A small firm builds machine accessories to order, about 60 of this size a year. Each goes to a jobbing shop that owns a three-axis vertical machining centre and wants to cut five sides of a part in one clamping. It needs a two-axis tilting rotary table: the work turns on a round faceplate, which also tilts about a level axis.

Each customer names the make of servo motor that suits his control, so another make must fit without a new main structure. The table bolts down with M16 screws in 18 mm T-slots to ISO 299, at a pitch of 100, 125 or 160 mm. The machine supplies 200 V three-phase for 7 kW, 24 V, and air at 0.6 to 0.7 MPa. Coolant and chips fall on the table all day. A power cut must not let the work swing down.

The firm turns, mills and hobs, and grinds flats, shafts and bores, but neither threads nor gear teeth. Suppliers nearby cast, forge, weld, bend sheet, mould plastics and rubber, heat-treat, plate and paint.

| Need | Target or limit |
|---|---|
| Faceplate | 410 mm across; 14 H7 T-slots and 70 H7 centre bore for existing fixtures |
| Work | 300 kg, 450 mm across, 200 mm high |
| Tilt | -120° to +30°, 11.1 rpm |
| Rotation | endless, 16.6 rpm |
| Driving torque | 780 N·m on each axis |
| Clamped | 20 kN on the face's centre; 1,800 N·m about each axis |
| Indexing | within 60″ in tilt, 15″ in rotation |
| Room at any tilt, without work or plugs | 1,700 × 700 × 750 mm high |
| Level work face | at most 460 mm above the machine's table |
| Mass | at most 1,100 kg |
| Works cost | at most 30,000 euros |

The designer's answer:

**Where the force goes**

1. *Loads.* Cutting gives 20 kN, the work 2.9 kN, and the cradle with its table an estimated 320 kg, or 3.1 kN: 26 kN in all. If the empty cradle's centre of mass lies 137 mm under the tilt axis, it needs 320 × 9.81 × 0.137 = 430 N·m at 90°. That leaves 350 of the 780 N·m for cutting on the move.

2. *Two supports.* A single arm would be shorter, but its bearing would carry 26 kN × 0.37 m = 9.6 kN·m. A cradle between two supports loads the drive bearing with 15 kN and the tail bearing with 11 kN. The tail takes 215 mm of length, which the limit allows.

3. *Work face on the tilt axis.* A face 100 mm lower would bring tall work's centre to the axis, but the cradle would then need 320 × 9.81 × 0.237 = 744 N·m at 90°. The axis would rise to about 507 mm, and the cradle's corner would swing up to 817 mm, past the limit of 750. With the face on the axis, the cradle's pan swings at a radius of 303 mm. The axis at 411 mm leaves 23 mm between pan and deck.

**Slow turning from small motors**

4. *Worm drive.* A direct motor at 50 kPa of air-gap shear needs 780 / (2 × 50,000) = 7.8 litres of rotor. It needs cooling, costs more and holds nothing without current. A single-start worm on 84 teeth has a lead angle of 3.7°, so it holds at rest while friction exceeds tan 3.7° = 0.065.

5. *Spur gears before the worm.* Coupled straight to the worm, the 18 N·m rotary motor gives only 18 × 84 × 0.41 = 620 N·m. It would also reach 426 mm in front of the tilt axis, past half the permitted depth. Spur gears fold it back beside the worm.

| Axis | Ratio | Motor | At a cutting feed, 41 % efficient (estimate) | Motor speed |
|---|---|---|---|---|
| Rotary | 84 × 40/28 = 120 | 3 kW, 18 N·m | 886 N·m | 1,992 rpm |
| Tilt | 84 × 50/28 = 150 | 4 kW, 22 N·m | 1,353 N·m | 1,665 rpm |

   The wheel limits both. At 780 N·m its flanks bear an estimated 365 MPa, where the phosphor bronze takes 425. A separate plate and pinion adapt other makes of motor of like size.

6. *Backlash that can be reset.* The worm's flanks have leads of 9.369 and 9.519 mm, so sliding it 1 mm takes up 0.016 mm. Four clamp screws and eight jack screws move its cartridge by up to 5 mm. A case-hardened worm would need its thread ground after the quench, and the shop cannot do that. So it is cut from steel of 450 HB and lapped.

7. *One spindle set for both axes.* Spindle, wheel, main bearing, bearing cap, brake and cartridge are the same twice, so 120 of each are needed a year. A 180 × 280 × 43 axial-radial roller bearing takes thrust, side load and tilting moment in one unit. At the tail a cylindrical roller bearing lets the shaft slide: 850 mm of iron grows 0.18 mm over 20 K.

**Holding still under the cutter**

8. *Clamp.* The worm's teeth should not take interrupted cuts, so a steel sleeve with a 1 mm wall is squeezed onto the spindle's 198 mm track. Closing its 0.03 mm gap takes 210,000 × 1 × 0.03 / 99.5² = 0.64 MPa, so shop air alone would hardly grip. At 6 MPa of oil the contact force is an estimated 208 kN: 208,000 × 0.10 × 0.099 = 2,060 N·m.

9. *Boosters instead of a pump.* An air piston of 65 mm drives an 18 mm plunger. At 0.6 MPa it gives (1,990 - 200 - 150) N / 254 mm² = 6.4 MPa. Each axis has its own, with switches that report clamped and released.

**Chips outside, oil and cables inside**

10. *Seals.* Coolant must climb a collar on the bearing cap, then pass a V-ring and a lip seal. The base's deck falls 24 mm towards the front, so that chips run off.

11. *Cables.* No cable or hose crosses the rotary axis, so it turns endlessly. The cradle's cables run through a duct in the base and the hollow tail shaft. They lie straight at mid tilt and twist 75° each way over about 0.5 m. The clamp hose has a swivel. Panel, end cover and hood have earth leads.

**Iron where it must be stiff**

12. *Castings.* Base, cradle, both supports and gear case are grey iron. A welded cradle would need its motor bay, gear chamber and oil bath built from many sealed plates; cores form them at once, and 60 a year repay the patterns. Eight pockets under the base save about 57 kg.

13. *Faceplate.* It is C45 plate, 40 mm thick, with eight T-slots and a ground face. A bolted bush carries the 70 H7 bore, so a worn bore can be replaced.

**Making**

- Castings: sand cast with cored rooms that open to the outside, then milled and bored. Bearing and brake seats are ground in one holding.
- Faceplate and tilt flange: flame cut, milled, and ground on their seats.
- Spindles, brake sleeves and rings, and bearing caps: turned from tube. Sleeve and spindle are 42CrMo4.
- Spur gears: hobbed and case-hardened, with ground bores. Wheels are hobbed in bronze.
- Covers and hood: laser-cut sheet, bent and welded where needed. The tail drum is spun.
- Cable guide: turned acetal.
- Bought: motors, bearings, seals, valves, switches, sockets, glands, fittings and screws.

**Assembly and service**

1. Bolt the tilt housing to the base, line it up with the guide keys, ream and dowel.
2. Build in the tilt spindle, its brake and worm, then the tilt flange.
3. Complete the cradle with its own spindle, motor, gears and tail shaft, and lower it in.
4. Slide on the tail housing over a spacer ground to height; line up, ream and dowel.
5. Fit the faceplate, gear case, tilt motor, gears and boosters.
6. Pull the cables, tighten their glands at mid tilt, bleed the clamps and close the covers.

Backlash is reset behind the front gear covers. Each oil bath has a filler, drain and sight glass.

**Check against the brief**

- Faceplate and fixtures: met; 410 mm, eight 14 H7 slots, 70 H7 bore.
- Work size: met. The nearest wall stands 254 mm from the centre, against 225. Work 200 mm high swings at 301 mm, which clears the deck by 25.
- 300 kg and 20 kN: to be tested, as the cradle's deflection is not worked out.
- Tilt range and endless rotation: met; -120° to +30° as drawn, and no line crosses the rotary axis.
- Speeds: met with motors that run at 2,000 rpm.
- 780 N·m: to be tested, since the efficiency is an estimate.
- 1,800 N·m clamped: to be tested, the tilt axis at 90°; 2,060 expected at an oily friction of 0.10. There the empty cradle's weight brings the load to 1,800 + 430 = 2,230 N·m. But the worm already bears the 430 when the clamp closes, and goes on bearing it, which leaves the clamp 2,230 - 430 = 1,800 to hold.
- Indexing: to be tested. Backlash as set is 33″, more than the 15″ allowed in rotation, so positions must be approached from one side. That leaves the wheel's pitch error, which encoders on the motors don't see: 15″ is 0.009 mm at its pitch circle. It must be measured and corrected in the control.
- Power cut: to be tested, with a cut at full speed and off-centre work on a tilted face. A worm holds only at rest, so by itself it could let such work swing down if the cut comes while the axis turns. Both motors therefore have a spring-applied brake. At 780 N·m on the table, the rotary motor's brake bears at most 780 / 120 = 6.5 N·m, and it holds 12. It makes that motor 40 mm longer. The motor still ends 5 mm inside its sheet box, whose corner swings at 301 mm, so the pan's 303 still sets the room over the deck. The tilt motor's brake bears at most 780 / 150 = 5.2 N·m; its holding torque is still to be specified.
- Other motor makes: not shown for every make. A plate and pinion adapt motors of like size, but the rotary bay is drawn for a 130 mm flange, with 316 mm behind it. Each make's motor with brake must be compared with that.
- Hold-down and supply: met, by 18 holes on the three pitches. With both axes at full speed and 780 N·m, the motors give 780 × (1.74 + 1.16) / 0.57 = 4.0 kW, 57 % efficient by estimate, which leaves 3 of the 7 kW for losses.
- Room: met; 1,529 × about 600 × 671 mm, of 1,700 × 700 × 750.
- Face height: met, 411 of 460 mm.
- Coolant and chips: to be tested on the seals.
- Mass: met by estimate, 989 of 1,100 kg with motors.
- Works cost: not costed. The shared spindle set, unground worm thread, and boosters without a pump serve it, but castings, bought parts and hours must be priced against the 30,000 euros before release.

Weak spots: the worm is softer than a case-hardened one and will need resetting sooner, with 0.08 mm of take-up in hand. The clamp sleeve's wall bears an estimated 315 MPa at its ends at 7.7 MPa of oil, and 390 if it stands 0.015 mm off centre, so it needs an endurance test. Both supports are doweled to their own base and cannot be exchanged without reaming again.

design.py (build123d, millimetres) builds the pieces and their assembly, and ends with product, the parts list, where each made piece names the folder of its shop programs. Its other words: bodies: what moves as one, the first standing still; joins: how the copies of a body hold; joints: a tree, each at 0 in the pose drawn; stops: copies that meet at the end of a range; couples: gears, screws, belts and cables; springs: their two ends; cables: drawn only; order: each copy with the way it comes from, and how far; show: about six seconds of the product at work; carries: the load of its use; yearly: how many are made in a year; spec: the ratings, loads, sizes and flows of such a product; drives: what moves each axis; tools: tool points with their payload; tolerances: datums, sizes and fits that matter, by piece. Part 1 of 5:

FILE: design.py
"""Two-axis trunnion tilting rotary table with a 410 mm faceplate."""

import math
from functools import cache
from typing import NamedTuple

from build123d import *


# ---------------------------------------------------------------- ways of drawing

OUT = {"+X": (1, 0, 0), "-X": (-1, 0, 0), "+Y": (0, 1, 0), "-Y": (0, -1, 0), "+Z": (0, 0, 1), "-Z": (0, 0, -1)}
COARSE = {2.5: 0.45, 3: 0.5, 4: 0.7, 5: 0.8, 6: 1, 8: 1.25, 10: 1.5, 12: 1.75, 16: 2}
CLEAR = {2.5: 2.9, 3: 3.4, 4: 4.5, 5: 5.5, 6: 6.6, 8: 9, 10: 11, 12: 13.5, 16: 17.5}
CUT, KEEP = Mode.SUBTRACT, Mode.INTERSECT
UP, DOWN = (Align.CENTER, Align.CENTER, Align.MIN), (Align.CENTER, Align.CENTER, Align.MAX)
PRESS = 0.03  # a bearing's seat is so much smaller than its ring
DRAFT = math.tan(math.radians(1))
CORD, FACE_GROOVE = 2.5, (3.4, 2)  # O-rings, and the width and depth of their groove in a face: squeezed 20 %
BLEND = 10  # of the castings' outer faces
RELIEF, WIDE_RELIEF = (14.5, 6), 17  # the mouth of a hole that a casting is clamped by; it sinks the stud's nut


def spot(side, level, u, v):
    """The point (u, v) of a face: (y, z) across X, (x, z) across Y, (x, y) across Z."""
    return {"X": (level, u, v), "Y": (u, level, v), "Z": (u, v, level)}[side[-1]]


def polar(radius, angles, centre=(0, 0)):
    return [(centre[0] + radius * math.cos(math.radians(a)), centre[1] + radius * math.sin(math.radians(a))) for a in angles]


def bolt_circle(diameter, count, first=0, centre=(0, 0)):
    return polar(diameter / 2, [first + 360 * k / count for k in range(count)], centre)


def grid(us, vs):
    return [(u, v) for u in us for v in vs]


def both(size):
    return (-size, size)


class Holes(NamedTuple):
    """Like holes in one face. All depths count from that face."""

    side: str
    level: float
    at: list
    d: float
    depth: float
    through: bool = False
    thread: float = 0  # length of thread; d is then its major diameter
    pitch: float = 0
    head: tuple = None  # counterbore: diameter, depth
    sink: float = 0  # diameter of a 90 degree countersink
    ream: bool = False
    relief: float = 0  # diameter

    def seats(self, lift=0):
        """Where the screws, pins or plugs of these holes stand."""
        return [Plane(spot(self.side, self.level, *p), z_dir=OUT[self.side]).location * Pos(0, 0, lift) for p in self.at]


def tapped(side, level, at, size, thread, pitch=0, through=False, **more):
    pitch = pitch or COARSE[size]
    return Holes(side, level, at, size, thread if through else thread + math.ceil(2 * pitch), through, thread, pitch, **more)


def clearance(side, level, at, size, depth, **more):
    return Holes(side, level, at, CLEAR[size], depth, True, **more)


def cut_holes(*groups):
    for h in groups:
        with Locations(*h.seats()):
            if h.thread < h.depth:
                Cylinder((h.d - h.pitch) / 2, h.depth, align=DOWN, mode=CUT)
            if h.thread:
                Cylinder(h.d / 2, h.thread, align=DOWN, mode=CUT)
            if h.head:
                Cylinder(h.head[0] / 2, h.head[1], align=DOWN, mode=CUT)
            if h.relief:
                Cylinder(h.relief / 2, RELIEF[1], align=DOWN, mode=CUT)
                with Locations((0, 0, -RELIEF[1])):
                    Cone(0, h.relief / 2, 0.3 * h.relief, align=DOWN, mode=CUT)
            if h.sink:
                Cone(h.d / 2, h.sink / 2, (h.sink - h.d) / 2, align=DOWN, mode=CUT)


def outline(*corners):
    """A sketch through corners (u, v), or (u, v, radius) where they are rounded."""
    with BuildSketch() as sketch:
        Polygon(*[c[:2] for c in corners], align=None)
        for c in corners:
            if len(c) > 2 and c[2]:
                fillet(sketch.vertices().sort_by_distance(c[:2])[0], c[2])
    return sketch.sketch


def window(us, vs, radius=0):
    return outline((us[0], vs[0], radius), (us[1], vs[0], radius), (us[1], vs[1], radius), (us[0], vs[1], radius))


def disc(diameter, centre=(0, 0)):
    with BuildSketch() as sketch:
        with Locations(centre):
            Circle(diameter / 2)
    return sketch.sketch


def hexagon(across):
    with BuildSketch() as sketch:
        RegularPolygon(across / 2, 6, major_radius=False)
    return sketch.sketch


def framed(sketch, *openings):
    with BuildSketch() as frame:
        add(sketch)
        for opening in openings:
            add(opening, mode=CUT)
    return frame.sketch


def laid(sketch, axis, level):
    return {"X": Plane.YZ.offset(level), "Y": Plane.XZ.offset(-level), "Z": Plane.XY.offset(level)}[axis] * sketch


def prism(sketch, axis, start, end, mode=Mode.ADD):
    extrude(laid(sketch, axis, start), end - start, dir=OUT["+" + axis], mode=mode)


def chamfered(profile):
    """The corners (diameter, z) of a turned section; (diameter, z, size) is a chamfered one."""
    points = []
    for before, here, after in zip(profile[-1:] + profile[:-1], profile, profile[1:] + profile[:1]):
        for other in (before, after) if len(here) > 2 else (None,):
            part = here[2] / math.hypot((other[0] - here[0]) / 2, other[1] - here[1]) if other else 0
            points.append(tuple(here[k] + part * ((other or here)[k] - here[k]) for k in (0, 1)))
    return points


def turned(profile, mode=Mode.ADD):
    revolve(Plane.XZ * outline(*[(d / 2, z) for d, z in chamfered(profile)]), Axis.Z, mode=mode)


def o_groove(diameter, z):
    """Corners of the groove for a 2.5 cord, going up an outside diameter; z is its middle."""
    return [(diameter, z - 1.7), (diameter - 4, z - 1.7), (diameter - 4, z + 1.7), (diameter, z + 1.7)]


def face_groove(bore):
    """The diameters of the groove for an O-ring of this bore."""
    return bore + CORD - FACE_GROOVE[0], bore + CORD + FACE_GROOVE[0]


def cut_groove(bore, axis, floor, centre=(0, 0)):
    inner, outer = face_groove(bore)
    prism(framed(disc(outer, centre), disc(inner, centre)), axis, floor, floor + FACE_GROOVE[1], CUT)


class Flange(NamedTuple):
    """A wall bent off another. It lies left of start to end; its corners count along the bend and up from it."""

    start: tuple
    end: tuple
    angle: float
    corners: list
    more: tuple = ()


def fold(plane, corners, flanges, gauge):
    """Sheet metal, bent at an inside radius of one gauge."""
    extrude(plane * outline(*corners), gauge, dir=plane.z_dir)
    for f in flanges:
        start, end = (plane.from_local_coords(p) for p in (f.start, f.end))
        root = Plane(start, x_dir=end - start, z_dir=plane.z_dir)
        axis = Axis(root.from_local_coords((0, 0, 2 * gauge if f.angle > 0 else -gauge)), root.x_dir * math.copysign(1, f.angle))
        revolve(root * (Plane.XZ * window((0, (end - start).length), (0, gauge))), axis, abs(f.angle))
        wall = Plane(axis.position + (start - axis.position).rotate(Axis((0, 0, 0), axis.direction), abs(f.angle)), root.x_dir, root.z_dir.rotate(Axis((0, 0, 0), axis.direction), abs(f.angle)))
        fold(wall, f.corners, f.more, gauge)


def plain(start, end, angle, height, more=()):
    length = math.dist(start, end)
    return Flange(start, end, angle, [(0, 0), (length, 0), (length, height), (0, height)], more)


def setback(gauge, angle):
    """From the outside corner of a bend to where the flat begins."""
    return 2 * gauge * math.tan(math.radians(angle / 2))


def tray(length, width, depth, gauge):
    """Floor and four walls of an open box; the corners are seamed by welding."""
    a, b, rise = length / 2 - 2 * gauge, width / 2 - 2 * gauge, depth - 2 * gauge
    floor = [(-a, -b), (-a, b), (a, b), (a, -b)]
    lap = gauge - 0.2
    walls = [Flange(p, q, 90, [(0, 0), (math.dist(p, q), 0), (math.dist(p, q) + lap, lap), (math.dist(p, q) + lap, rise), (-lap, rise), (-lap, lap)]) for p, q in zip(floor, floor[1:] + floor[:1])]
    return floor, walls[0::2] + walls[1::2]


def flat_piece(sketch, gauge, *holes):
    with BuildPart() as piece:
        prism(sketch, "Z", 0, gauge)
        cut_holes(*holes)
    return piece.part


# ---------------------------------------------------------------- main sizes
# The frame's castings are drawn in place: x along the tilt axis, zero under the faceplate's centre.
# The cradle and the spindle sets are drawn about the centre of the work face.

AXIS_Z = 411
TILT = 30
TILT_RANGE = (-120, 30)
HALF_WIDTH = 265
TOP_Z = 581
RISER_Z = 175
FACE_X = 335  # inner face of the tilt housing
END_X = 787
DECK = -48  # the cradle's deck, and the housing's face, behind a spindle set's zero
SPINDLE_X = FACE_X + DECK

# ---------------------------------------------------------------- spindle set, the same on both axes

NOSE_D, NOSE_Z, CAVITY_D = 180, -36, 140
BEARING_D, BEARING_Z, BEARING_SEAT = 280, (-102, -59), (-88, -73)  # axial-radial bearing 180 x 280 x 43
BEARING_BORE, LEAD_IN = BEARING_D + 0.01, 1.5
# The screws preload the bearing, so each of its fixing holes has one; the gaps in the circles are its own two retaining screws and three extraction threads
INNER_BOLTS = [p for k, p in enumerate(bolt_circle(194, 48)) if k % 24]
OUTER_BOLTS = [p for k, p in enumerate(bolt_circle(260, 48, 7.5)) if k % 16]
WEB_D, WEB_Z = 248, -110
BATH_D, PILOT_SEAT = 264, (265, 10)
COLLAR_D, COLLAR_Z = 224, -124
TRACK_D, TRACK_Z = 198, -239
STUB_D, STUB_Z = 160, -266
NOSE_BOLTS, NOSE_PINS = bolt_circle(160, 8, 22.5), bolt_circle(160, 2)
WHEEL_BOLTS, WHEEL_PINS = bolt_circle(211, 12, 3.75), bolt_circle(211, 2, 18.75)
SWITCH_ANGLE = 240
DOG_BOLTS = polar(75, (SWITCH_ANGLE - 6, SWITCH_ANGLE + 6))

SPINDLE = [(CAVITY_D, NOSE_Z, 1), (CAVITY_D, STUB_Z, 1), (STUB_D, STUB_Z, 1.5), (STUB_D, TRACK_Z), (TRACK_D, TRACK_Z, 1), (TRACK_D, COLLAR_Z),
           (COLLAR_D, COLLAR_Z, 1), (COLLAR_D, BEARING_Z[0], 0.5), (NOSE_D, BEARING_Z[0]), (NOSE_D, NOSE_Z, 1.5)]
SPINDLE_HOLES = dict(
    nose=tapped("+Z", NOSE_Z, NOSE_BOLTS, 12, 21),
    nose_pins=Holes("+Z", NOSE_Z, NOSE_PINS, 8, 13, ream=True),
    bearing=tapped("+Z", BEARING_Z[0], INNER_BOLTS, 6, 16),
    wheel=tapped("-Z", COLLAR_Z, WHEEL_BOLTS, 6, BEARING_Z[0] - COLLAR_Z, through=True),
    wheel_pins=Holes("-Z", COLLAR_Z, WHEEL_PINS, 6, BEARING_Z[0] - COLLAR_Z, True, ream=True),
    dog=tapped("-Z", STUB_Z, DOG_BOLTS, 4, 9))


@cache
def make_spindle():
    with BuildPart() as spindle:
        turned(SPINDLE)
        cut_holes(*SPINDLE_HOLES.values())
    return spindle.part


# Worm set: one start on 84 teeth; a lead angle of 3.7 degrees holds a load at rest by itself
# The worm's flanks have two leads, so that sliding it 1 mm takes up 0.016 of backlash; each flank's angle gives it the wheel's base pitch.
# The wheel is throated, and its flanks are the ones that the worm generates, so that they bear along lines.
WORM_MODULE, WHEEL_TEETH, LEAD_ANGLE, PRESSURE_ANGLE = 3, 84, 3.7, 20
WORM_CENTRES, MESH_Z, WHEEL_FACE, WHEEL_WEB, WHEEL_D = 149.5, -131, 30, 14, 262
THROAT, END_RELIEF = 11.5, 0.08  # to each side of the worm's axis; there the flanks are eased and the gaps run straight out, which lets the oil in
DUAL_LEAD, WORM_BACKLASH, WORM_SLIDE = 0.15, 0.02, 5  # as set, 33 arc seconds; the slide has 0.08 in hand for wear
WHEEL_PITCH_D = WORM_MODULE * WHEEL_TEETH / math.cos(math.radians(LEAD_ANGLE))
WORM_PITCH_D, WORM_LEAD = 2 * WORM_CENTRES - WHEEL_PITCH_D, math.pi * WHEEL_PITCH_D / WHEEL_TEETH
WHEEL_SLANT = math.atan(math.tan(math.radians(PRESSURE_ANGLE)) / math.cos(math.radians(LEAD_ANGLE)))
TOOTH_DEPTH, HOB_R = 2.25 * WORM_MODULE, WORM_PITCH_D / 2 + 1.25 * WORM_MODULE
WHEEL_Z = (MESH_Z - WHEEL_FACE / 2, MESH_Z + WHEEL_FACE / 2)
WEB_UNDER = COLLAR_Z - WHEEL_WEB
WHEEL = [(TRACK_D + 1, COLLAR_Z, 0.5), (TRACK_D + 1, WEB_UNDER, 0.5), (COLLAR_D + 2, WEB_UNDER), (COLLAR_D + 2, WHEEL_Z[0], 0.5), (WHEEL_D, WHEEL_Z[0]),
         (WHEEL_D, WHEEL_Z[1]), (COLLAR_D + 0.02, WHEEL_Z[1], 0.5), (COLLAR_D + 0.02, COLLAR_Z)]
WHEEL_HOLES = dict(bolts=clearance("-Z", WEB_UNDER, WHEEL_BOLTS, 6, WHEEL_WEB),
                   pins=Holes("-Z", WEB_UNDER, WHEEL_PINS, 6, WHEEL_WEB, True, ream=True))  # drilled and reamed through the spindle's own holes, once the wheel is screwed on and runs true


def toothed(module, teeth, backlash):
    """The outline of an involute gear, with a tooth on the x axis."""
    pitch, slant = module * teeth / 2, math.radians(PRESSURE_ANGLE)
    base, root, tip = pitch * math.cos(slant), pitch - 1.25 * module, pitch + module

    def half(radius):
        roll = math.acos(min(base / radius, 1))
        return math.degrees(math.pi / 2 / teeth - backlash / 2 / pitch + math.tan(slant) - slant - math.tan(roll) + roll)

    radii = [max(base, root) + (tip - max(base, root)) * k / 4 for k in range(5)]
    edges = []
    for k in range(teeth):
        mid, step = 360 * k / teeth, 360 / teeth
        for way in (-1, 1):
            edges.append(Edge.make_spline([Vector(polar(r, [mid + way * half(r)])[0]) for r in radii]))
            if base > root:
                edges.append(Edge.make_line(*(polar(r, [mid + way * half(root)])[0] for r in (root, base))))
        edges.append(Edge.make_three_point_arc(*polar(tip, (mid - half(tip), mid, mid + half(tip)))))
        edges.append(Edge.make_three_point_arc(*polar(root, (mid + half(root), mid + step / 2, mid + step - half(root)))))
    return Face(Wire(edges))


def flank_lead(way):
    """Way is 1 for the front flank of the worm's gap, and -1 for its rear flank."""
    return WORM_LEAD - way * DUAL_LEAD / 2


def flank_angle(way):
    return math.acos(math.cos(WHEEL_SLANT) * WORM_LEAD / flank_lead(way))


def flank_z(way, turn, radius):
    """Where a flank lies along the worm, so many turns before the middle, if it has no backlash."""
    angle = flank_angle(way)
    tangent = WHEEL_PITCH_D / 2 * math.cos(WHEEL_SLANT) * (math.pi / 2 / WHEEL_TEETH + math.tan(WHEEL_SLANT) - WHEEL_SLANT + angle)
    return turn * flank_lead(way) + way * (tangent - (WORM_CENTRES - radius) * math.sin(angle)) / math.cos(angle)


def wheel_root(height):
    """The radius of the gaps' floor, so far over the worm's axis."""
    return WORM_CENTRES - math.sqrt(HOB_R**2 - height**2)


def generated(way, height, radius):
    """The angle of the flank that the worm generates on the wheel's first tooth: they touch where its normal meets the pitch point."""
    rolling, x = WHEEL_TEETH * flank_lead(way) / math.tau, radius
    for _ in range(30):
        reach = WORM_CENTRES - x
        worm_r = math.hypot(reach, height)
        slope = flank_lead(way) / math.tau * height / worm_r**2 - way * math.tan(flank_angle(way)) * reach / worm_r
        y = (rolling - x) / slope
        x = (x + math.sqrt(radius**2 - y**2)) / 2
    return math.degrees(math.atan2(y, x) + (flank_z(way, math.atan2(height, reach) / math.tau, worm_r) - y) / rolling)


def wheel_flank(way, height, radius):
    """On one half of the throat a flank keeps the involute of a stock hob, and falls away from the worm toward the tip"""
    if way * height <= 0:
        return generated(way, height, radius)
    foot = wheel_root(height) + WORM_MODULE / 4
    return generated(way, height, foot) + generated(way, 0, radius) - generated(way, 0, foot)


def wheel_gap(height):
    inner = max(-THROAT, min(height, THROAT))
    twist, ease = (math.degrees(2 * length / WHEEL_PITCH_D) for length in ((height - inner) * math.tan(math.radians(LEAD_ANGLE)), END_RELIEF * (inner / THROAT) ** 4))
    radii = [wheel_root(inner) + (TOOTH_DEPTH + 0.5) * k / 4 for k in range(5)]
    sides = [[Vector(*polar(r, [step + twist - way * ease + wheel_flank(way, inner, r)])[0], MESH_Z + height) for r in radii] for way, step in ((1, 0), (-1, 360 / WHEEL_TEETH))]
    return Face(Wire([*[Edge.make_spline(side) for side in sides], *[Edge.make_line(sides[0][k], sides[1][k]) for k in (0, -1)]]))


@cache
def make_worm_wheel():
    with BuildPart() as gap:
        loft([wheel_gap(THROAT * k / 4) for k in range(-4, 5)])
        for way in both(1):
            loft([wheel_gap(way * height) for height in (THROAT, WHEEL_FACE / 2 + 1)], ruled=True)
    with BuildPart() as wheel:
        turned(WHEEL)
        revolve(Plane.XZ * disc(2 * HOB_R, (WORM_CENTRES + TOOTH_DEPTH, MESH_Z)), Axis.Z, mode=CUT)
        with PolarLocations(0, WHEEL_TEETH):
            add(gap.part, mode=CUT)
        cut_holes(*WHEEL_HOLES.values())
    return wheel.part


# The bearing cap clamps the outer ring and holds the upper lip seal, whose track is hard-chromed
# Coolant must climb the cap's collar, which stands in a recess of the turning plate, and then meets a V-ring that runs on the cap
CAP_Z, CAP_D, CAP_O_RING = -42, BEARING_D - 0.06, -64
SEAL_WIDTH, NOSE_SEAL_D, STUB_SEAL_D = 12, 210, 190
CAP_COLLAR, V_RING_SEAT, V_RING_WIDTH = (236, 244, CAP_Z + 4), 214, 8  # the collar's diameters and top; the V-ring as fitted
RECESS_D, RECESS_Z = CAP_COLLAR[1] + 2, CAP_Z + V_RING_WIDTH
BEARING_CAP = [(NOSE_SEAL_D, CAP_Z, 1), (NOSE_SEAL_D, CAP_Z - SEAL_WIDTH), (196, CAP_Z - SEAL_WIDTH), (196, BEARING_Z[1] + 2), (WEB_D, BEARING_Z[1] + 2),
               (WEB_D, BEARING_SEAT[1], 0.5), (CAP_D, BEARING_SEAT[1], 1), *o_groove(CAP_D, CAP_O_RING), (CAP_D, CAP_Z, 0.5),
               (CAP_COLLAR[1], CAP_Z), (CAP_COLLAR[1], CAP_COLLAR[2], 0.5), (CAP_COLLAR[0], CAP_COLLAR[2], 0.5), (CAP_COLLAR[0], CAP_Z)]
CAP_HOLES = clearance("+Z", CAP_Z, OUTER_BOLTS, 6, CAP_Z - BEARING_SEAT[1], head=(11, 7))


@cache
def make_bearing_cap():
    with BuildPart() as cap:
        turned(BEARING_CAP)
        cut_holes(CAP_HOLES)
    return cap.part


# Closed ring brake: oil at 6 MPa presses the sleeve's wall, 1 x 77, onto the track with 208 kN; 2060 N m at an oily friction of 0.10
# The ring's pilot has play. Its screws are tightened while a hand pump holds the clamp on, so that the track itself centres the wall in its gap.
# At 7.7 MPa the clamp holds up to 3250 N m; the ring's sixteen screws hold 4000 by friction, and four dowels take the sleeve's torque.
RING_D, RING_BORE, RING_Z = 252, 212, (-254, -154)
RING_FLANGE_D, RING_FLANGE_Z, RING_PILOT_D, RING_O_RING = 298, (-224, -210), PILOT_SEAT[0] - 0.2, -205.5
PILOT_TOP = RING_FLANGE_Z[1] + PILOT_SEAT[1] - 1
SLEEVE_PCD = 232
RING_BOLTS, SLEEVE_BOLTS, SLEEVE_PINS = bolt_circle(281, 16), bolt_circle(SLEEVE_PCD, 12, 15), bolt_circle(SLEEVE_PCD, 4, 30)
PORT_R, PASSAGE_Z = 116, -197
RAMP, RAMP_SLOPE, PORT_RELIEF = 2, math.tan(math.radians(20)), 6  # ramps lead the sleeve's O-rings into the bore, and clear over the ports
EASED_BORE = RING_BORE + 2 * RAMP * RAMP_SLOPE
RING_PORTS = {"-X": (-PORT_R, 0), "+X": (PORT_R, 0), "-Y": (0, -PORT_R)}  # the inlet, and the bleeders that lie uppermost on the tilt axis and, at a tilt of -90, on the rotary axis
SWITCH_R, OVERTRAVEL = 112, 7  # a switch sees the dog 5 degrees before its middle, so overtravel trips 2 past each end
SWITCH_ANGLES = (SWITCH_ANGLE, SWITCH_ANGLE - TILT_RANGE[1] - OVERTRAVEL, SWITCH_ANGLE - TILT_RANGE[0] + OVERTRAVEL)
SWITCH_BOLTS = [p for a in SWITCH_ANGLES for way in both(90) for p in polar(5, [a + way], polar(SWITCH_R + 8, [a])[0])]
RELIEF_Z = (PASSAGE_Z + PORT_RELIEF / 2, PASSAGE_Z - PORT_RELIEF / 2)
BRAKE_RING = [(EASED_BORE, RING_Z[1]), (RING_BORE, RING_Z[1] - RAMP), (RING_BORE, RELIEF_Z[0] + RAMP), *[(EASED_BORE, z) for z in RELIEF_Z], (RING_BORE, RELIEF_Z[1] - RAMP),
              (RING_BORE, RING_Z[0], 0.5), (RING_D, RING_Z[0], 3), (RING_D, RING_FLANGE_Z[0]), (RING_FLANGE_D, RING_FLANGE_Z[0], 0.5),
              (RING_FLANGE_D, RING_FLANGE_Z[1], 0.5), (RING_PILOT_D, RING_FLANGE_Z[1]), *o_groove(RING_PILOT_D, RING_O_RING), (RING_PILOT_D, PILOT_TOP, 1), (RING_D, PILOT_TOP), (RING_D, RING_Z[1], 0.5)]
RING_HOLES = dict(
    bolts=clearance("-Z", RING_FLANGE_Z[0], RING_BOLTS, 8, RING_FLANGE_Z[1] - RING_FLANGE_Z[0], head=(14, 8)),
    sleeve=tapped("+Z", RING_Z[1], SLEEVE_BOLTS, 6, 15),
    pins=Holes("+Z", RING_Z[1], SLEEVE_PINS, 8, 11, ream=True),
    switches=tapped("-Z", RING_Z[0], SWITCH_BOLTS, 3, 7),
    risers=Holes("-Z", RING_Z[0], list(RING_PORTS.values()), 5, PASSAGE_Z - RING_Z[0] + 3),
    ports=tapped("-Z", RING_Z[0], list(RING_PORTS.values()), 10, 10, 1))
CROSS_HOLES = [Holes(side, sum(OUT[side]) * RING_D / 2, [(0, PASSAGE_Z)], 4.2, (RING_D - RING_BORE) / 2 + 1, True) for side in RING_PORTS]
CROSS_PLUGS = [tapped(h.side, h.level, h.at, 5, 6.5) for h in CROSS_HOLES]


@cache
def make_brake_ring():
    with BuildPart() as ring:
        turned(BRAKE_RING)
        cut_holes(*RING_HOLES.values(), *CROSS_HOLES, *CROSS_PLUGS)
    return ring.part


# The sleeve's bore is ground 0.06 over its own spindle's track, and opened out under the stiff top land.
# The wall thickens toward both lands and meets them in a radius; it bears 315 MPa there at 7.7 MPa, and 390 if it stands 0.015 off centre.
SLEEVE_BORE, SLEEVE_MOUTH, SLEEVE_D, SLEEVE_FLANGE, TOP_LAND = TRACK_D + 0.06, TRACK_D + 1, RING_BORE - 0.02, 6, 9
SLEEVE_WALL, WALL_ROOT, WALL_TAPER, ROOT_RADIUS = 1, 1.5, 8, 3
SLEEVE_TOP, SLEEVE_END, WALL_Z = RING_Z[1] + SLEEVE_FLANGE, RING_Z[0] + 0.5, (TRACK_Z - 1, RING_Z[1] - TOP_LAND)
STUB_SEAL_Z, SLEEVE_LIP = SLEEVE_END + SEAL_WIDTH, 176  # the sleeve's lower end holds the spindle's lower lip seal
SLEEVE_O_RINGS = (SLEEVE_END + 4, RING_Z[1] - RAMP - 3.7)  # 2 of plain bore or more back each groove
BRAKE_SLEEVE = [(SLEEVE_MOUTH, SLEEVE_TOP, 1), (SLEEVE_MOUTH, WALL_Z[1] + 1), (SLEEVE_BORE, WALL_Z[1]), (SLEEVE_BORE, WALL_Z[0]), (SLEEVE_LIP, WALL_Z[0]), (SLEEVE_LIP, STUB_SEAL_Z),
                (STUB_SEAL_D, STUB_SEAL_Z), (STUB_SEAL_D, SLEEVE_END, 1), (SLEEVE_D, SLEEVE_END, 1), *[c for z in SLEEVE_O_RINGS for c in o_groove(SLEEVE_D, z)], (SLEEVE_D, RING_Z[1]),
                (RING_D - 2, RING_Z[1], 0.5), (RING_D - 2, SLEEVE_TOP, 0.5)]
WALL_R, ROOT_R = SLEEVE_BORE / 2 + SLEEVE_WALL, SLEEVE_BORE / 2 + WALL_ROOT
SLEEVE_WAIST = [(RING_BORE / 2, WALL_Z[0]), (ROOT_R, WALL_Z[0], ROOT_RADIUS), (WALL_R, WALL_Z[0] + WALL_TAPER), (WALL_R, WALL_Z[1] - WALL_TAPER), (ROOT_R, WALL_Z[1], ROOT_RADIUS), (RING_BORE / 2, WALL_Z[1])]
SLEEVE_HOLES = dict(bolts=clearance("+Z", SLEEVE_TOP, SLEEVE_BOLTS, 6, SLEEVE_FLANGE, sink=13.44),
                    pins=Holes("+Z", SLEEVE_TOP, SLEEVE_PINS, 8, SLEEVE_FLANGE, True, ream=True))  # reamed through sleeve and ring together


@cache
def make_brake_sleeve():
    with BuildPart() as sleeve:
        turned(BRAKE_SLEEVE)
        revolve(Plane.XZ * outline(*SLEEVE_WAIST), Axis.Z, mode=CUT)
        cut_holes(*SLEEVE_HOLES.values())
    return sleeve.part


# The dog's slots let the home position be set
DOG_GAUGE = 3
DOG = [(70, -14, 2), (86, -14, 2), (92, -4), (106, -4, 1), (106, 4, 1), (92, 4), (86, 14, 2), (70, 14, 2)]


@cache
def dog_outline():
    with BuildSketch() as sketch:
        add(outline(*DOG))
        with Locations(*polar(75, both(6))):
            SlotOverall(6.5, CLEAR[4], rotation=90, mode=CUT)
    return sketch.sketch


@cache
def make_dog():
    return flat_piece(dog_outline(), DOG_GAUGE)


def spindle_seat(mouth):
    """Section of the bores that a spindle set lies in."""
    pilot, depth = PILOT_SEAT
    return [(0, mouth), (0, STUB_Z), (RING_FLANGE_D + 1, STUB_Z), (RING_FLANGE_D + 1, RING_FLANGE_Z[1]), (pilot, RING_FLANGE_Z[1], LEAD_IN), (pilot, RING_FLANGE_Z[1] + depth),
            (BATH_D, RING_FLANGE_Z[1] + depth), (BATH_D, WEB_Z), (WEB_D, WEB_Z), (WEB_D, BEARING_SEAT[0]), (BEARING_BORE, BEARING_SEAT[0]), (BEARING_BORE, mouth - LEAD_IN), (BEARING_BORE + 2 * LEAD_IN, mouth)]


# ---------------------------------------------------------------- worms and spur gears
# Both trains run from back to front; their z counts forward from the spindle's centre line.


class Train(NamedTuple):
    seat: float  # the face that the worm's cartridge is screwed to
    module: float
    face: float
    gear: int
    idler: int
    worm: tuple
    motor: tuple
    wall: float  # from the motor plate to the gear chamber's floor
    plate: tuple  # square, across corners, gauge, circle and first angle of its own screws
    flange: tuple  # the motor's square, pilot, bolt circle, screw
    shaft: tuple  # the motor's shaft: diameter, key width

    @property
    def floor(self):
        return self.seat + 18

    @property
    def teeth_z(self):
        return (self.seat + 28, self.seat + 28 + self.face)

    @property
    def flange_z(self):
        return self.floor - self.wall - self.plate[2]

    @property
    def idler_at(self):
        near, far, apart = self.module * (self.gear + self.idler) / 2, self.module * (PINION_TEETH + self.idler) / 2, math.dist(self.worm, self.motor)
        swing = math.degrees(math.acos((near**2 + apart**2 - far**2) / (2 * near * apart)))
        return max(polar(near, [bearing(self.worm, self.motor) + a for a in both(swing)], self.worm), key=lambda p: p[1])

    @property
    def stud_turn(self):
        return bearing(self.motor, self.worm)

    @property
    def stud_at(self):
        return polar(ECCENTRIC, [self.stud_turn], self.idler_at)[0]

    @property
    def plate_bolts(self):
        return bolt_circle(self.plate[3], 4, self.plate[4], self.motor)

    @property
    def cartridge_turn(self):
        return bearing(self.worm, self.idler_at)

    @property
    def cartridge_bolts(self):
        return polar(CARTRIDGE_PCD / 2, [self.cartridge_turn + a for a in CLAMP_ANGLES], self.worm)


def bearing(a, b):
    return math.degrees(math.atan2(b[1] - a[1], b[0] - a[0]))


DOWEL_SLOT = 10  # its length


def cut_slots(h, aim):
    """Seats that are as wide as their dowels, but longer on the line to the point that places the piece."""
    with BuildSketch() as slots:
        for at in h.at:
            with Locations(at):
                SlotOverall(DOWEL_SLOT, h.d, rotation=bearing(aim, at))
    prism(slots.sketch, h.side[1], *sorted((h.level, h.level - h.depth * sum(OUT[h.side]))), CUT)


PINION_TEETH, SPUR_BACKLASH, ECCENTRIC = 28, 0.04, 0.5
ROTARY = Train(110, 2, 18, 40, 38, (-WORM_CENTRES, MESH_Z), (-286, -139), 20, (134, 164, 12, 130, -25), (130, 110, 145, 8), (24, 8))  # 84 x 40 / 28 = 120
TILTING = Train(185, 2.5, 25, 50, 58, (SPINDLE_X - MESH_Z, AXIS_Z - WORM_CENTRES), (657, 285), 18, (180, 232, 20, 144, -15), (174, 114.3, 200, 12), (35, 10))  # 84 x 50 / 28 = 150

WORM_TIP_D, WORM_ROOT_D, WORM_NECK_D, WORM_HALF, WORM_TURNS = 52.5, 39, 37, 40, 5
JOURNAL_D, WORM_END_D, NEEDLE_Z = 30, 22, (-80, -60)
NEEDLE_PLAY = 0.06  # clearance C4 of ISO 5753: both rings are held by press fits, and the worm must still slide in them
NEEDLE_RING, NEEDLE_RING_END = (25, JOURNAL_D - NEEDLE_PLAY, 30), NEEDLE_Z[1] + WORM_SLIDE + 2  # inner ring IR 25 x 30 x 30
NEEDLE_SEAT_D, NEEDLE_SEAT_Z = NEEDLE_RING[0] + 0.02, (NEEDLE_RING_END - NEEDLE_RING[2], NEEDLE_RING_END)
TAPER_WIDTH, TAPER_D, TAPER_Z = 17, 55, (-28, -3)  # taper roller bearings 32006; where each begins, from the seat
CARTRIDGE_D, CARTRIDGE_FLANGE_D, CARTRIDGE_PCD, CARTRIDGE_Z = 68, 108, 94, (WORM_SLIDE, 14)
CARTRIDGE_ROOM, CARTRIDGE_BOSS = CARTRIDGE_FLANGE_D + 2, 26  # round its flange; the depth of iron behind its seat
CLAMP_ANGLES = range(45, 360, 90)  # from the idler, which so hides no screw
JACK_ANGLES = [a + off for a in CLAMP_ANGLES for off in both(14)]
CARTRIDGE_FIT_D = CARTRIDGE_D - 0.03
HUB_Z = 24  # the worm gear's hub begins so far before the seat
WORM_KEY = (6, 18, 3.5)  # DIN 6885 A: width, length, depth in the shaft


# the flanks are finished last, running on the ground journals, and are lapped; the needles run on a hardened ring
def worm_profile(train):
    s, end = train.seat, train.teeth_z[1] - 1
    return [(0, end), (0, NEEDLE_SEAT_Z[0]), (NEEDLE_SEAT_D, NEEDLE_SEAT_Z[0], 1), (NEEDLE_SEAT_D, NEEDLE_SEAT_Z[1]), (WORM_NECK_D, NEEDLE_SEAT_Z[1], 0.5), (WORM_NECK_D, -WORM_HALF),
            (WORM_TIP_D, -WORM_HALF + 4), (WORM_TIP_D, WORM_HALF - 4), (WORM_NECK_D, WORM_HALF), (WORM_NECK_D, s + TAPER_Z[0], 0.5), (JOURNAL_D, s + TAPER_Z[0]),
            (JOURNAL_D, s + 9), (27.6, s + 9), (27.6, s + 12), (JOURNAL_D, s + 12), (JOURNAL_D, s + HUB_Z, 1), (WORM_END_D, s + HUB_Z), (WORM_END_D, end, 0.5)]


def gap_side(way, turn, diameter):
    return flank_z(way, turn, diameter / 2) + way * WORM_BACKLASH / 2


def worm_key_z(train):
    return (train.seat + HUB_Z + train.teeth_z[1] - 1) / 2


def worm_end_hole(train):
    return tapped("+Z", train.teeth_z[1] - 1, [(0, 0)], 8, 15)


def worm(train):
    turns = range(-WORM_TURNS, WORM_TURNS + 1)
    gaps = [(Plane.XZ * outline(*[(d / 2, gap_side(way, n, d)) for d, way in ((WORM_ROOT_D, -1), (WORM_TIP_D + 2, -1), (WORM_TIP_D + 2, 1), (WORM_ROOT_D, 1))])).face() for n in turns]
    with BuildPart() as shaft:
        turned(worm_profile(train))
        for n, gap, following in zip(turns, gaps, gaps[1:]):
            sweep([gap, following], Edge.make_helix(WORM_LEAD, WORM_LEAD, WORM_PITCH_D / 2, (0, 0, n * WORM_LEAD)), multisection=True, is_frenet=True, mode=CUT)
        with BuildSketch(Plane.YZ.offset(WORM_END_D / 2 - WORM_KEY[2])):
            with Locations((0, worm_key_z(train))):
                SlotOverall(WORM_KEY[1], WORM_KEY[0], rotation=90)
        extrude(amount=WORM_KEY[0], mode=CUT)
        cut_holes(worm_end_hole(train))
    return shaft.part


@cache
def make_rotary_worm():
    return worm(ROTARY)


@cache
def make_tilt_worm():
    return worm(TILTING)


# Four screws clamp the cartridge against eight jack screws, which set the worm's backlash
# A key reaches them with the gears in place: past the rotary gear, and through the tilt gear.
CUP_SEAT = TAPER_D - PRESS
CARTRIDGE = [(CUP_SEAT, CARTRIDGE_Z[1], 0.5), (CUP_SEAT, TAPER_Z[1]), (48, TAPER_Z[1]), (48, TAPER_Z[0] + TAPER_WIDTH), (CUP_SEAT, TAPER_Z[0] + TAPER_WIDTH), (CUP_SEAT, TAPER_Z[0], 0.5),
             (CARTRIDGE_FIT_D, TAPER_Z[0], 1), (CARTRIDGE_FIT_D, CARTRIDGE_Z[0]), (CARTRIDGE_FLANGE_D, CARTRIDGE_Z[0], 0.5), (CARTRIDGE_FLANGE_D, CARTRIDGE_Z[1], 0.5)]
CARTRIDGE_HOLES = dict(
    clamps=clearance("+Z", CARTRIDGE_Z[1], polar(CARTRIDGE_PCD / 2, CLAMP_ANGLES), 6, CARTRIDGE_Z[1] - CARTRIDGE_Z[0]),
    jacks=tapped("+Z", CARTRIDGE_Z[1], polar(CARTRIDGE_PCD / 2, JACK_ANGLES), 6, CARTRIDGE_Z[1] - CARTRIDGE_Z[0], through=True))


@cache
def make_cartridge():
    with BuildPart() as cartridge:
        turned(CARTRIDGE)
        cut_holes(*CARTRIDGE_HOLES.values())
    return cartridge.part


class Spur(NamedTuple):
    """A gear whose teeth stand on z = 0, with its hub behind them."""

    module: float
    teeth: int
    face: float
    hub: tuple  # diameter, length
    bore: list  # corners from the front to the back
    key: tuple = None  # width, and the keyway's floor from the axis

    @property
    def profile(self):
        tip = self.module * (self.teeth + 2)
        return [*self.bore, (self.hub[0], -self.hub[1], 0.5), (self.hub[0], 0), (tip, 0), (tip, self.face)]


IDLER_BEARING = (17, 35, 10)  # ball bearing 6003
IDLER_Z, IDLER_RIB, STUD_COLLAR = 7, 2, 3
IDLER_TOP = STUD_COLLAR + 2 * IDLER_BEARING[2] + IDLER_RIB
SHAFT_COLLAR = 10


def keyed(train, teeth, hub, diameter, key, depth):
    """A key carries the torque both ways; the end screw only keeps the gear on, and is set with thread locker."""
    return Spur(train.module, teeth, train.face, hub, [(diameter, train.face, 0.5), (diameter, -hub[1], 0.5)], (key, diameter / 2 + depth))


def worm_gear(train):
    return keyed(train, train.gear, (40, train.teeth_z[0] - train.seat - HUB_Z), WORM_END_D, WORM_KEY[0], 2.8)


def pinion(train):
    return keyed(train, PINION_TEETH, (train.shaft[0] + 16, train.teeth_z[0] - train.flange_z - SHAFT_COLLAR), *train.shaft, 3.3)


def idler(train):
    d, rib = IDLER_BEARING[1] - PRESS / 2, IDLER_BEARING[2] - IDLER_Z
    return Spur(train.module, train.idler, train.face, (46, IDLER_Z), [(d, train.face, 0.5), (d, rib + IDLER_RIB), (d - 4, rib + IDLER_RIB), (d - 4, rib), (d, rib), (d, -IDLER_Z, 0.5)])


def spur_gear(g, *holes):
    with BuildPart() as gear:
        extrude(toothed(g.module, g.teeth, SPUR_BACKLASH), g.face, dir=OUT["+Z"])
        turned([(0, 0), (0, -g.hub[1]), (g.hub[0], -g.hub[1], 0.5), (g.hub[0], 0)])
        mouth, back = g.bore[0][0], g.bore[-1][0]
        turned([(0, -g.hub[1]), (0, g.face), (mouth + 1, g.face), (mouth, g.face - 0.5), *g.bore[1:-1], (back, 0.5 - g.hub[1]), (back + 1, -g.hub[1])], CUT)
        if g.key:
            prism(window((0, g.key[1]), both(g.key[0] / 2)), "Z", -g.hub[1], g.face, CUT)
        cut_holes(*holes)
    return gear.part


@cache
def make_rotary_gear():
    return spur_gear(worm_gear(ROTARY))


@cache
def make_rotary_idler():
    return spur_gear(idler(ROTARY))


@cache
def make_rotary_pinion():
    return spur_gear(pinion(ROTARY))


KEY_HOLES = Holes("+Z", TILTING.face, polar(CARTRIDGE_PCD / 2, [TILTING.cartridge_turn + a for a in (*CLAMP_ANGLES, *JACK_ANGLES)]), 8, TILTING.face, True)


@cache
def make_tilt_gear():
    return spur_gear(worm_gear(TILTING), KEY_HOLES)


IDLER_KEY_HOLES = Holes("+Z", TILTING.face, bolt_circle(80, 4), 10, TILTING.face, True)  # a key passes them to the motor plate's screw behind


@cache
def make_tilt_idler():
    return spur_gear(idler(TILTING), IDLER_KEY_HOLES)


@cache
def make_tilt_pinion():
    return spur_gear(pinion(TILTING))


# The idler's stud stands on a spigot that is offset sideways, so that turning it swings the idler down into the worm's gear; a box spanner holds its head while its screw is tightened.
# The motor plate is then pushed up in the play of its spigot. Each mesh has 0.08 with both at mid travel, as here, and is set to 0.03
STUD_SPIGOT, STUD_HEAD = (16, 5), (22, 4)
STUD_FIT_D, STUD_FOOT, STUD_TOP = STUD_SPIGOT[0] - 0.05, STUD_COLLAR + 0.5, IDLER_TOP + STUD_HEAD[1]
STUD_HOLE = clearance("+Z", STUD_TOP, [(ECCENTRIC, 0)], 8, STUD_TOP + STUD_SPIGOT[1])


@cache
def make_idler_stud():
    with BuildPart() as stud:
        prism(disc(IDLER_BEARING[0]), "Z", STUD_FOOT, IDLER_TOP)
        prism(hexagon(STUD_HEAD[0]), "Z", IDLER_TOP, STUD_TOP)
        prism(disc(STUD_FIT_D, (ECCENTRIC, 0)), "Z", -STUD_SPIGOT[1], STUD_FOOT)
        cut_holes(STUD_HOLE)
    return stud.part


# Motor plates, one for each make of motor, with an O-ring on each side; z = 0 is the motor's flange
MOTOR_BORE, PLATE_SPIGOT, PLATE_BORE, PILOT_DEPTH, PLATE_O_RING = 84, 4, 70, 5, 98
PLATE_SPIGOT_D = MOTOR_BORE - 0.8


def rounded_square(side, corners):
    with BuildSketch() as sketch:
        Rectangle(side, side)
        Circle(corners / 2, mode=KEEP)
    return sketch.sketch


def plate_holes(train):
    gauge = train.plate[2]
    return dict(motor=tapped("-Z", 0, bolt_circle(train.flange[2], 4, 45), train.flange[3], gauge, through=True),
                wall=tapped("-Z", 0, bolt_circle(train.plate[3], 4, train.plate[4]), 8, gauge, through=True))


def plate_profile(train):
    gauge, pilot = train.plate[2], train.flange[1] + 0.05
    recess, depth = train.flange[1] + 2 * FACE_GROOVE[0], FACE_GROOVE[1]
    return [(PLATE_BORE, gauge + PLATE_SPIGOT, 0.5), (PLATE_BORE, PILOT_DEPTH + 0.5), (pilot, PILOT_DEPTH + 0.5), (pilot, depth, 0.3), (recess, depth), (recess, 0, 0.3),
            (train.plate[1], 0), (train.plate[1], gauge), (PLATE_SPIGOT_D, gauge), (PLATE_SPIGOT_D, gauge + PLATE_SPIGOT, 0.5)]


def motor_plate(train):
    with BuildPart() as plate:
        turned(plate_profile(train))
        Box(train.plate[0], train.plate[0], train.plate[2] + PLATE_SPIGOT, align=UP, mode=KEEP)
        cut_groove(PLATE_O_RING, "Z", train.plate[2] - FACE_GROOVE[1])
        cut_holes(*plate_holes(train).values())
    return plate.part


@cache
def make_rotary_motor_plate():
    return motor_plate(ROTARY)


@cache
def make_tilt_motor_plate():
    return motor_plate(TILTING)


CHANNEL_D, NEEDLE_D, NEEDLE_CORE = 60, 40, (33, 94)  # the worm's cored way, and the bore at its far end


def worm_core(train, front):
    """The cored way of a worm, from the front."""
    with BuildPart() as core:
        prism(disc(CHANNEL_D, train.worm), "Y", front, -NEEDLE_Z[1] - 4)
        prism(disc(NEEDLE_CORE[0], train.worm), "Y", 0, NEEDLE_CORE[1])
    return core.part


def worm_bores(train):
    """The seats of cartridge and needle bearing."""
    seats = ((CARTRIDGE_D, train.seat, train.seat + TAPER_Z[0] - WORM_SLIDE, 70), (NEEDLE_D - PRESS, NEEDLE_Z[1] + 6, NEEDLE_Z[0], 46))
    return [Holes("-Y", -start, [train.worm], d, start - end, sink=sink, ream=True) for d, start, end, sink in seats]


def worm_seats(train):
    with BuildPart() as seats:
        for h, core in zip(worm_bores(train), (CARTRIDGE_D, NEEDLE_CORE[0])):
            end, point = -h.level - h.depth, 0.3 * (h.d - core)
            turned([(0, -h.level), (0, end - point), *([(core, end - point)] if point else []), (h.d, end), (h.d, -h.level - (h.sink - h.d) / 2), (h.sink, -h.level)])
    return shaft_at(train.worm, 0) * seats.part


def shaft_at(at, forward, turn=0):
    return Plane((at[0], -forward, at[1]), x_dir=OUT["+X"], z_dir=OUT["-Y"]).location * Rot(0, 0, turn)


def wall_holes(train, front):
    """In the wall that carries a motor plate and an idler; front is its cast face."""
    spot_face = front - train.floor
    return dict(plate=clearance("-Y", -front, train.plate_bolts, 8, train.wall + spot_face, head=(16, spot_face)),
                stud_face=Holes("-Y", -front, [train.stud_at], 32, spot_face),
                stud_seat=Holes("-Y", -train.floor, [train.stud_at], STUD_SPIGOT[0], STUD_SPIGOT[1] + 0.5, ream=True),
                stud=tapped("-Y", -train.floor, [train.stud_at], 8, train.wall, through=True))


# ---------------------------------------------------------------- faceplate

PLATE_D, PLATE_Z = 410, -40
SLOTS, SLOT_WIDTH, SLOT_NECK, SLOT_UNDERCUT, SLOT_START = 8, 14, 14, (23, 9), 75  # DIN 650 T-slots 14 H7, for M12 bolts
GUIDE_GROOVES, GROOVE_DEPTH = (200, 250, 300, 350), 0.7
TICK_D, TICK_DEPTH, TICK_LENGTHS = 1, 0.3, (3, 5)  # a degree scale, with a long tick at every fifth
BUSH_D, BUSH_Z, CENTRE_BORE = 100, (-54, -25), (70, 18)  # centre bore 70 H7
BUSH_BOLTS = bolt_circle(85, 4)
NOSE_RECESS, NOSE_SEAT_Z, PLUG_THREAD = NOSE_D + 0.03, -24, (22, 1.5)
UNDERSIDE = [(NOSE_RECESS, NOSE_Z), (NOSE_RECESS, PLATE_Z, 0.5), (V_RING_SEAT, PLATE_Z, 0.5), (V_RING_SEAT, RECESS_Z), (RECESS_D, RECESS_Z), (RECESS_D, PLATE_Z)]
FACEPLATE_HOLES = dict(
    bolts=clearance("+Z", 0, NOSE_BOLTS, 12, -NOSE_Z, head=(PLUG_THREAD[0] - PLUG_THREAD[1], -NOSE_SEAT_Z)),
    plugs=Holes("+Z", 0, NOSE_BOLTS, PLUG_THREAD[0], 12, thread=12, pitch=PLUG_THREAD[1]),
    bush=tapped("+Z", BUSH_Z[1], BUSH_BOLTS, 6, BUSH_Z[1] - NOSE_Z, through=True))
NOSE_SLOTS = Holes("-Z", NOSE_Z, NOSE_PINS, 8, 8)  # the nose centres the plate; its dowels only drive it, in radial slots


def tick_places(diameter, degrees):
    """The scale's short ticks and its long ones."""
    return [polar(diameter / 2 + TICK_D / 2 - TICK_DEPTH, [a for a in degrees if (a % 5 == 0) == long]) for long in (False, True)]


def cut_ticks(diameter, degrees):
    for at, length in zip(tick_places(diameter, degrees), TICK_LENGTHS):
        cut_holes(Holes("-Z", PLATE_Z, at, TICK_D, length))


def t_slot(width):
    with BuildSketch() as sketch:
        SlotCenterPoint((PLATE_D / 2, 0), (SLOT_START, 0), width)
    return sketch.sketch

@cache
def make_faceplate():
    with BuildPart() as plate:
        turned([(BUSH_D, 0, 0.5), (BUSH_D, BUSH_Z[1]), (CENTRE_BORE[0], BUSH_Z[1]), (CENTRE_BORE[0], NOSE_Z), *UNDERSIDE, (PLATE_D, PLATE_Z), (PLATE_D, 0, 0.5)])
        for d in GUIDE_GROOVES:
            turned([(d - 2 * GROOVE_DEPTH, 0), (d, -GROOVE_DEPTH), (d + 2 * GROOVE_DEPTH, 0)], CUT)
        for k in range(SLOTS):
            prism(Rot(0, 0, 360 * k / SLOTS) * t_slot(SLOT_WIDTH), "Z", -SLOT_NECK, 0, CUT)
            prism(Rot(0, 0, 360 * k / SLOTS) * t_slot(SLOT_UNDERCUT[0]), "Z", -SLOT_NECK - SLOT_UNDERCUT[1], -SLOT_NECK, CUT)
        cut_holes(*FACEPLATE_HOLES.values())
        cut_slots(NOSE_SLOTS, (0, 0))
        cut_ticks(PLATE_D, range(360))
    return plate.part


BUSH = [(0, -CENTRE_BORE[1]), (0, BUSH_Z[0]), (CENTRE_BORE[0] - 0.2, BUSH_Z[0], 1), (CENTRE_BORE[0] - 0.2, BUSH_Z[1]), (BUSH_D - 0.04, BUSH_Z[1], 0.5), (BUSH_D - 0.04, 0, 0.5),
        (CENTRE_BORE[0], 0, 1), (CENTRE_BORE[0], -CENTRE_BORE[1])]
BUSH_HOLES = dict(bolts=clearance("+Z", 0, BUSH_BOLTS, 6, -BUSH_Z[1], head=(11, 7)), jacks=tapped("+Z", 0, bolt_circle(85, 2, 45), 6, -BUSH_Z[1], through=True),
                  centre=tapped("+Z", -CENTRE_BORE[1], [(0, 0)], 8, 16))


@cache
def make_centre_bush():
    with BuildPart() as bush:
        turned(BUSH)
        cut_holes(*BUSH_HOLES.values())
    return bush.part


# ---------------------------------------------------------------- tilt flange, drawn like the faceplate

CHEEK_R, CHEEK_X = 160, 293
FLANGE_Z, FLANGE_SPIGOT, FLANGE_BORE = SPINDLE_X - CHEEK_X, (200, 5), 110
CHEEK_PCD, CHEEK_ANGLES, CHEEK_PIN_ANGLES = 270, (0, 26, -26, 52, -52, 104, -104), (150, -150)  # from the cheek's crown
FLANGE_TOP, FLANGE_PILOT_D = FLANGE_Z + FLANGE_SPIGOT[1], FLANGE_SPIGOT[0] - 0.15  # the spigot leads the cradle onto its dowels
FLANGE_TICKS = range(TILT_RANGE[0] - TILT_RANGE[1], 1)
FLANGE_HOLES = dict(
    bolts=clearance("+Z", FLANGE_TOP, NOSE_BOLTS, 12, FLANGE_TOP - NOSE_Z, head=(20, FLANGE_TOP - NOSE_SEAT_Z)),
    cheek=tapped("+Z", FLANGE_Z, polar(CHEEK_PCD / 2, CHEEK_ANGLES), 10, 22),
    cheek_pins=Holes("+Z", FLANGE_Z, polar(CHEEK_PCD / 2, CHEEK_PIN_ANGLES), 8, 11, ream=True))


@cache
def make_tilt_flange():
    with BuildPart() as flange:
        turned([(FLANGE_BORE, FLANGE_TOP), (FLANGE_BORE, NOSE_Z), *UNDERSIDE, (2 * CHEEK_R, PLATE_Z), (2 * CHEEK_R, FLANGE_Z, 0.5),
                (FLANGE_PILOT_D, FLANGE_Z), (FLANGE_PILOT_D, FLANGE_TOP, 0.5)])
        cut_holes(*FLANGE_HOLES.values())
        cut_slots(NOSE_SLOTS, (0, 0))
        cut_ticks(2 * CHEEK_R, FLANGE_TICKS)
    return flange.part


# ---------------------------------------------------------------- cradle

CRADLE_X, CRADLE_HALF, WAIST_X, UNDER_Z = -385, 170, (138, 160), -225
EAR_R, EAR_X, STEP_X, STEP_Z, RAMP_X = 130, -355, -255, 48, -205
SCOOP_R, SCOOP_FOOT, NECK = 259, 6, (310, 5)
HORN_X = math.sqrt((SCOOP_R + BLEND) ** 2 - (CHEEK_R - BLEND) ** 2)
HEEL = ((CRADLE_X, -190), (-350, UNDER_Z))
CHIN = ((CHEEK_X, -160), (262, -191))
BLOCK_Y, MOTOR_BOSS, DRUM_R, TUBE_R = (-129, -112), 140, 160, 48  # the gear wall's cast faces; the walls round spindle and worm
GEAR_COVER_GAUGE, GASKET = 5, 1
GEAR_COVER_Y = -CRADLE_HALF + GEAR_COVER_GAUGE + GASKET
GEAR_COVER = [(-375, -54, 20), (-375, -200), HEEL[1], (-57, UNDER_Z), (-57, -54, 20)]
GEAR_COVER_SEAT = ((-376, -56), (UNDER_Z - 22, -53), 21)  # it runs out at the underside
GEAR_CHAMBER = [(-359, -67, 12), (-359, -184, 12), (-331, -212, 12), (-88, -212, 12), (-88, -67, 12)]
GEAR_COVER_BOLTS = [*grid((-339, -270, -200, -134, -81), [-61]), *grid([-65], (-91, -193)), *grid((-339, -270, -200, -81), [-218]), *grid([-367], (-91, -159))]
BAY_HEEL = [(-359, -192, 12), (-339, -212, 12)]  # the motor plate passes the cast walls by 6 or more
BAY = [(-359, 36, 8), *BAY_HEEL, (-88, -212, 8), (-88, -63, 8), (-210, -63, 8), (-269, -7, 8), (-269, 36, 8)]  # the motor's
BAY_MOUTH = [(-359, -21, 8), *BAY_HEEL, (-212, -212, 8), (-212, -63, 8), (-256, -21, 8)]
BAY_HATCH, TOP_COVER, TOP_COVER_GAUGE = ((-336, -280), (-52, 86)), ((-350, -266), (-66, 100)), 3
TOP_COVER_BOLTS = grid((-343, -273), (-59, 93))
BACK_COVER = [(-380, -5, 6), (-380, -188, 6), (-347, -224, 6), (-195, -224, 6), (-195, -62, 6), (-254, -5, 6)]
BACK_COVER_BOLTS = [*grid([-372], (-13, -100, -180)), *grid((-335, -270, -203), [-217]), *grid([-203], (-142, -68)), (-262, -13), (-317, -13)]
HOSE_WINDOW = ((-234, -198), (-50, 0))  # from the bay into the pan
CHEEK_ROOM = [(88, -62, 8), (88, -212, 8), (248, -212, 8), (248, -182, 8), (264, -166, 8), (264, -62, 8)]
CHEEK_HATCH = ((174, 236), both(95))
CHEEK_POCKET = (110, 134, 70, 16)  # cored in the horns' backs: inner and outer y, length, depth
OIL_CAP_AT, OIL_CAP_D, OIL_CAP_GAUGE, OIL_CAP_BORE, GLASS_RISE = (0, -155), 78, 6, 50, 9
FLOOR_BOLTS = grid((-320, -180, -60, 80, 160, 238), both(150))
GEAR_DRAIN_AT, GEAR_DRAIN_ACCESS = (-120, -145), 12  # the gear chamber lies lower than the worm's bore and has its own drain, reached through the floor cover
TAIL_SPIGOT, TAIL_BORE, TAIL_BOLTS = (100, 8), 72, bolt_circle(200, 8, 22.5)
CHEEK_SEAT_X = 278
POINTER_BOLTS = grid(both(10), [-76])


def cheek_circle(angles):
    return [(y, z) for z, y in polar(CHEEK_PCD / 2, angles)]


CHEEK_PINS = cheek_circle(CHEEK_PIN_ANGLES)
CHEEK_SLOT = Holes("+X", CHEEK_X, CHEEK_PINS[1:], 8, 11)  # the first dowel places the cradle; the second only clocks it, in a slot that points at the first
CRADLE_HOLES = dict(
    bearing=tapped("+Z", BEARING_SEAT[0], OUTER_BOLTS, 6, 13),
    top_cover=tapped("+Z", STEP_Z - TOP_COVER_GAUGE, TOP_COVER_BOLTS, 4, 12, through=True),
    step_plugs=tapped("+Z", STEP_Z, grid([-292], both(118)), 12, 16, through=True),
    deck_plugs=tapped("+Z", DECK, grid([193], both(120)), 12, 14, through=True),
    ear_plug=tapped("+Z", EAR_R, [(-371, 0)], 16, 10, 1.5),
    brake=tapped("-Z", RING_FLANGE_Z[1], RING_BOLTS, 8, 16),
    floor=tapped("-Z", UNDER_Z, FLOOR_BOLTS, 5, 8),
    floor_vents=Holes("-Z", UNDER_Z, [(-292, 118), *grid([193], both(120))], RELIEF[0], 13, True),
    **wall_holes(ROTARY, -BLOCK_Y[0]),
    bath_vent=tapped("-Y", BLOCK_Y[0], [(-347, -79)], 10, BLOCK_Y[1] - BLOCK_Y[0], 1, through=True),  # from the gear chamber into the dry bay
    cartridge_face=Holes("-Y", BLOCK_Y[0], [ROTARY.worm], CARTRIDGE_ROOM, -BLOCK_Y[0] - ROTARY.seat),
    cartridge=tapped("-Y", -ROTARY.seat, ROTARY.cartridge_bolts, 6, 18),
    gear_cover=tapped("-Y", GEAR_COVER_Y, GEAR_COVER_BOLTS, 5, 10),
    oil_cap_face=Holes("-Y", -CRADLE_HALF, [OIL_CAP_AT], OIL_CAP_D + 1, OIL_CAP_GAUGE),
    oil_cap_seat=Holes("-Y", OIL_CAP_GAUGE - CRADLE_HALF, [OIL_CAP_AT], OIL_CAP_BORE, 38, True, sink=OIL_CAP_BORE + 2 * LEAD_IN),
    oil_cap=tapped("-Y", OIL_CAP_GAUGE - CRADLE_HALF, bolt_circle(64, 4, 0, OIL_CAP_AT), 5, 12),
    drain=tapped("-Y", -CRADLE_HALF, [(32, -198)], 16, 17, 1.5, head=(27, 4)),
    drain_way=Holes("-Y", -CRADLE_HALF, [(32, -198)], 6, 46, True),
    gear_drain=tapped("-Z", UNDER_Z, [GEAR_DRAIN_AT], 10, min(corner[1] for corner in GEAR_CHAMBER) - UNDER_Z, 1, through=True),
    filler=tapped("-Y", -CRADLE_HALF, [(-48, -98)], 10, 11, 1),
    filler_way=Holes("-Y", -CRADLE_HALF, [(-48, -98)], 8.5, 60, True),
    pointer=tapped("-Y", -CRADLE_HALF, POINTER_BOLTS, 4, 8),
    side_plug=tapped("-Y", -CRADLE_HALF, [(-371, -10)], 16, 10, 1.5),
    front_vent=tapped("-Y", -CHEEK_R, [(196, -74)], 16, 15, 1.5, through=True),
    lock=tapped("-Y", -CHEEK_R, grid([274], (-122, -144)), 10, 13),  # for the shipping lock
    back_vent=tapped("+Y", CHEEK_R, [(196, -74)], 16, 15, 1.5, through=True),
    back_cover=tapped("+Y", CRADLE_HALF, BACK_COVER_BOLTS, 5, 9),
    tail_bore=Holes("-X", CRADLE_X, [(0, 0)], TAIL_BORE, BAY[0][0] - CRADLE_X + 4, True),
    tail_seat=Holes("-X", CRADLE_X, [(0, 0)], TAIL_SPIGOT[0], TAIL_SPIGOT[1] + 1, sink=TAIL_SPIGOT[0] + 1),
    tail=tapped("-X", CRADLE_X, TAIL_BOLTS, 10, 18.5),
    flange_seat=Holes("+X", CHEEK_X, [(0, 0)], FLANGE_SPIGOT[0], FLANGE_SPIGOT[1] + 1, sink=FLANGE_SPIGOT[0] + 2),
    cheek_pin=CHEEK_SLOT._replace(at=CHEEK_PINS[:1], ream=True),
    cheek=clearance("+X", CHEEK_X, cheek_circle(CHEEK_ANGLES), 10, CHEEK_X - CHEEK_SEAT_X, relief=RELIEF[0]),
    cheek_heads=Holes("-X", 215, cheek_circle(CHEEK_ANGLES), 18, CHEEK_SEAT_X - 215))


def cradle_plan(grow=0):
    half = [(CRADLE_X - grow, CRADLE_HALF + grow), (WAIST_X[0] + grow / 4, CRADLE_HALF + grow), (WAIST_X[1] + grow / 4, CHEEK_R + grow, 31.5), (CHEEK_X + grow, CHEEK_R + grow)]
    return outline(*[(x, -y, *radius) for x, y, *radius in half], *half[::-1])


def ear_section(inset=0):
    with BuildSketch() as sketch:
        lean = math.degrees(math.acos(EAR_R / CRADLE_HALF))
        reach = (EAR_R - inset) * CRADLE_HALF / EAR_R
        Circle(EAR_R - inset)
        Polygon((reach, 0), *polar(EAR_R - inset, (lean, 180 - lean)), (-reach, 0), (-reach, UNDER_Z), (reach, UNDER_Z), align=None)
    return sketch.sketch
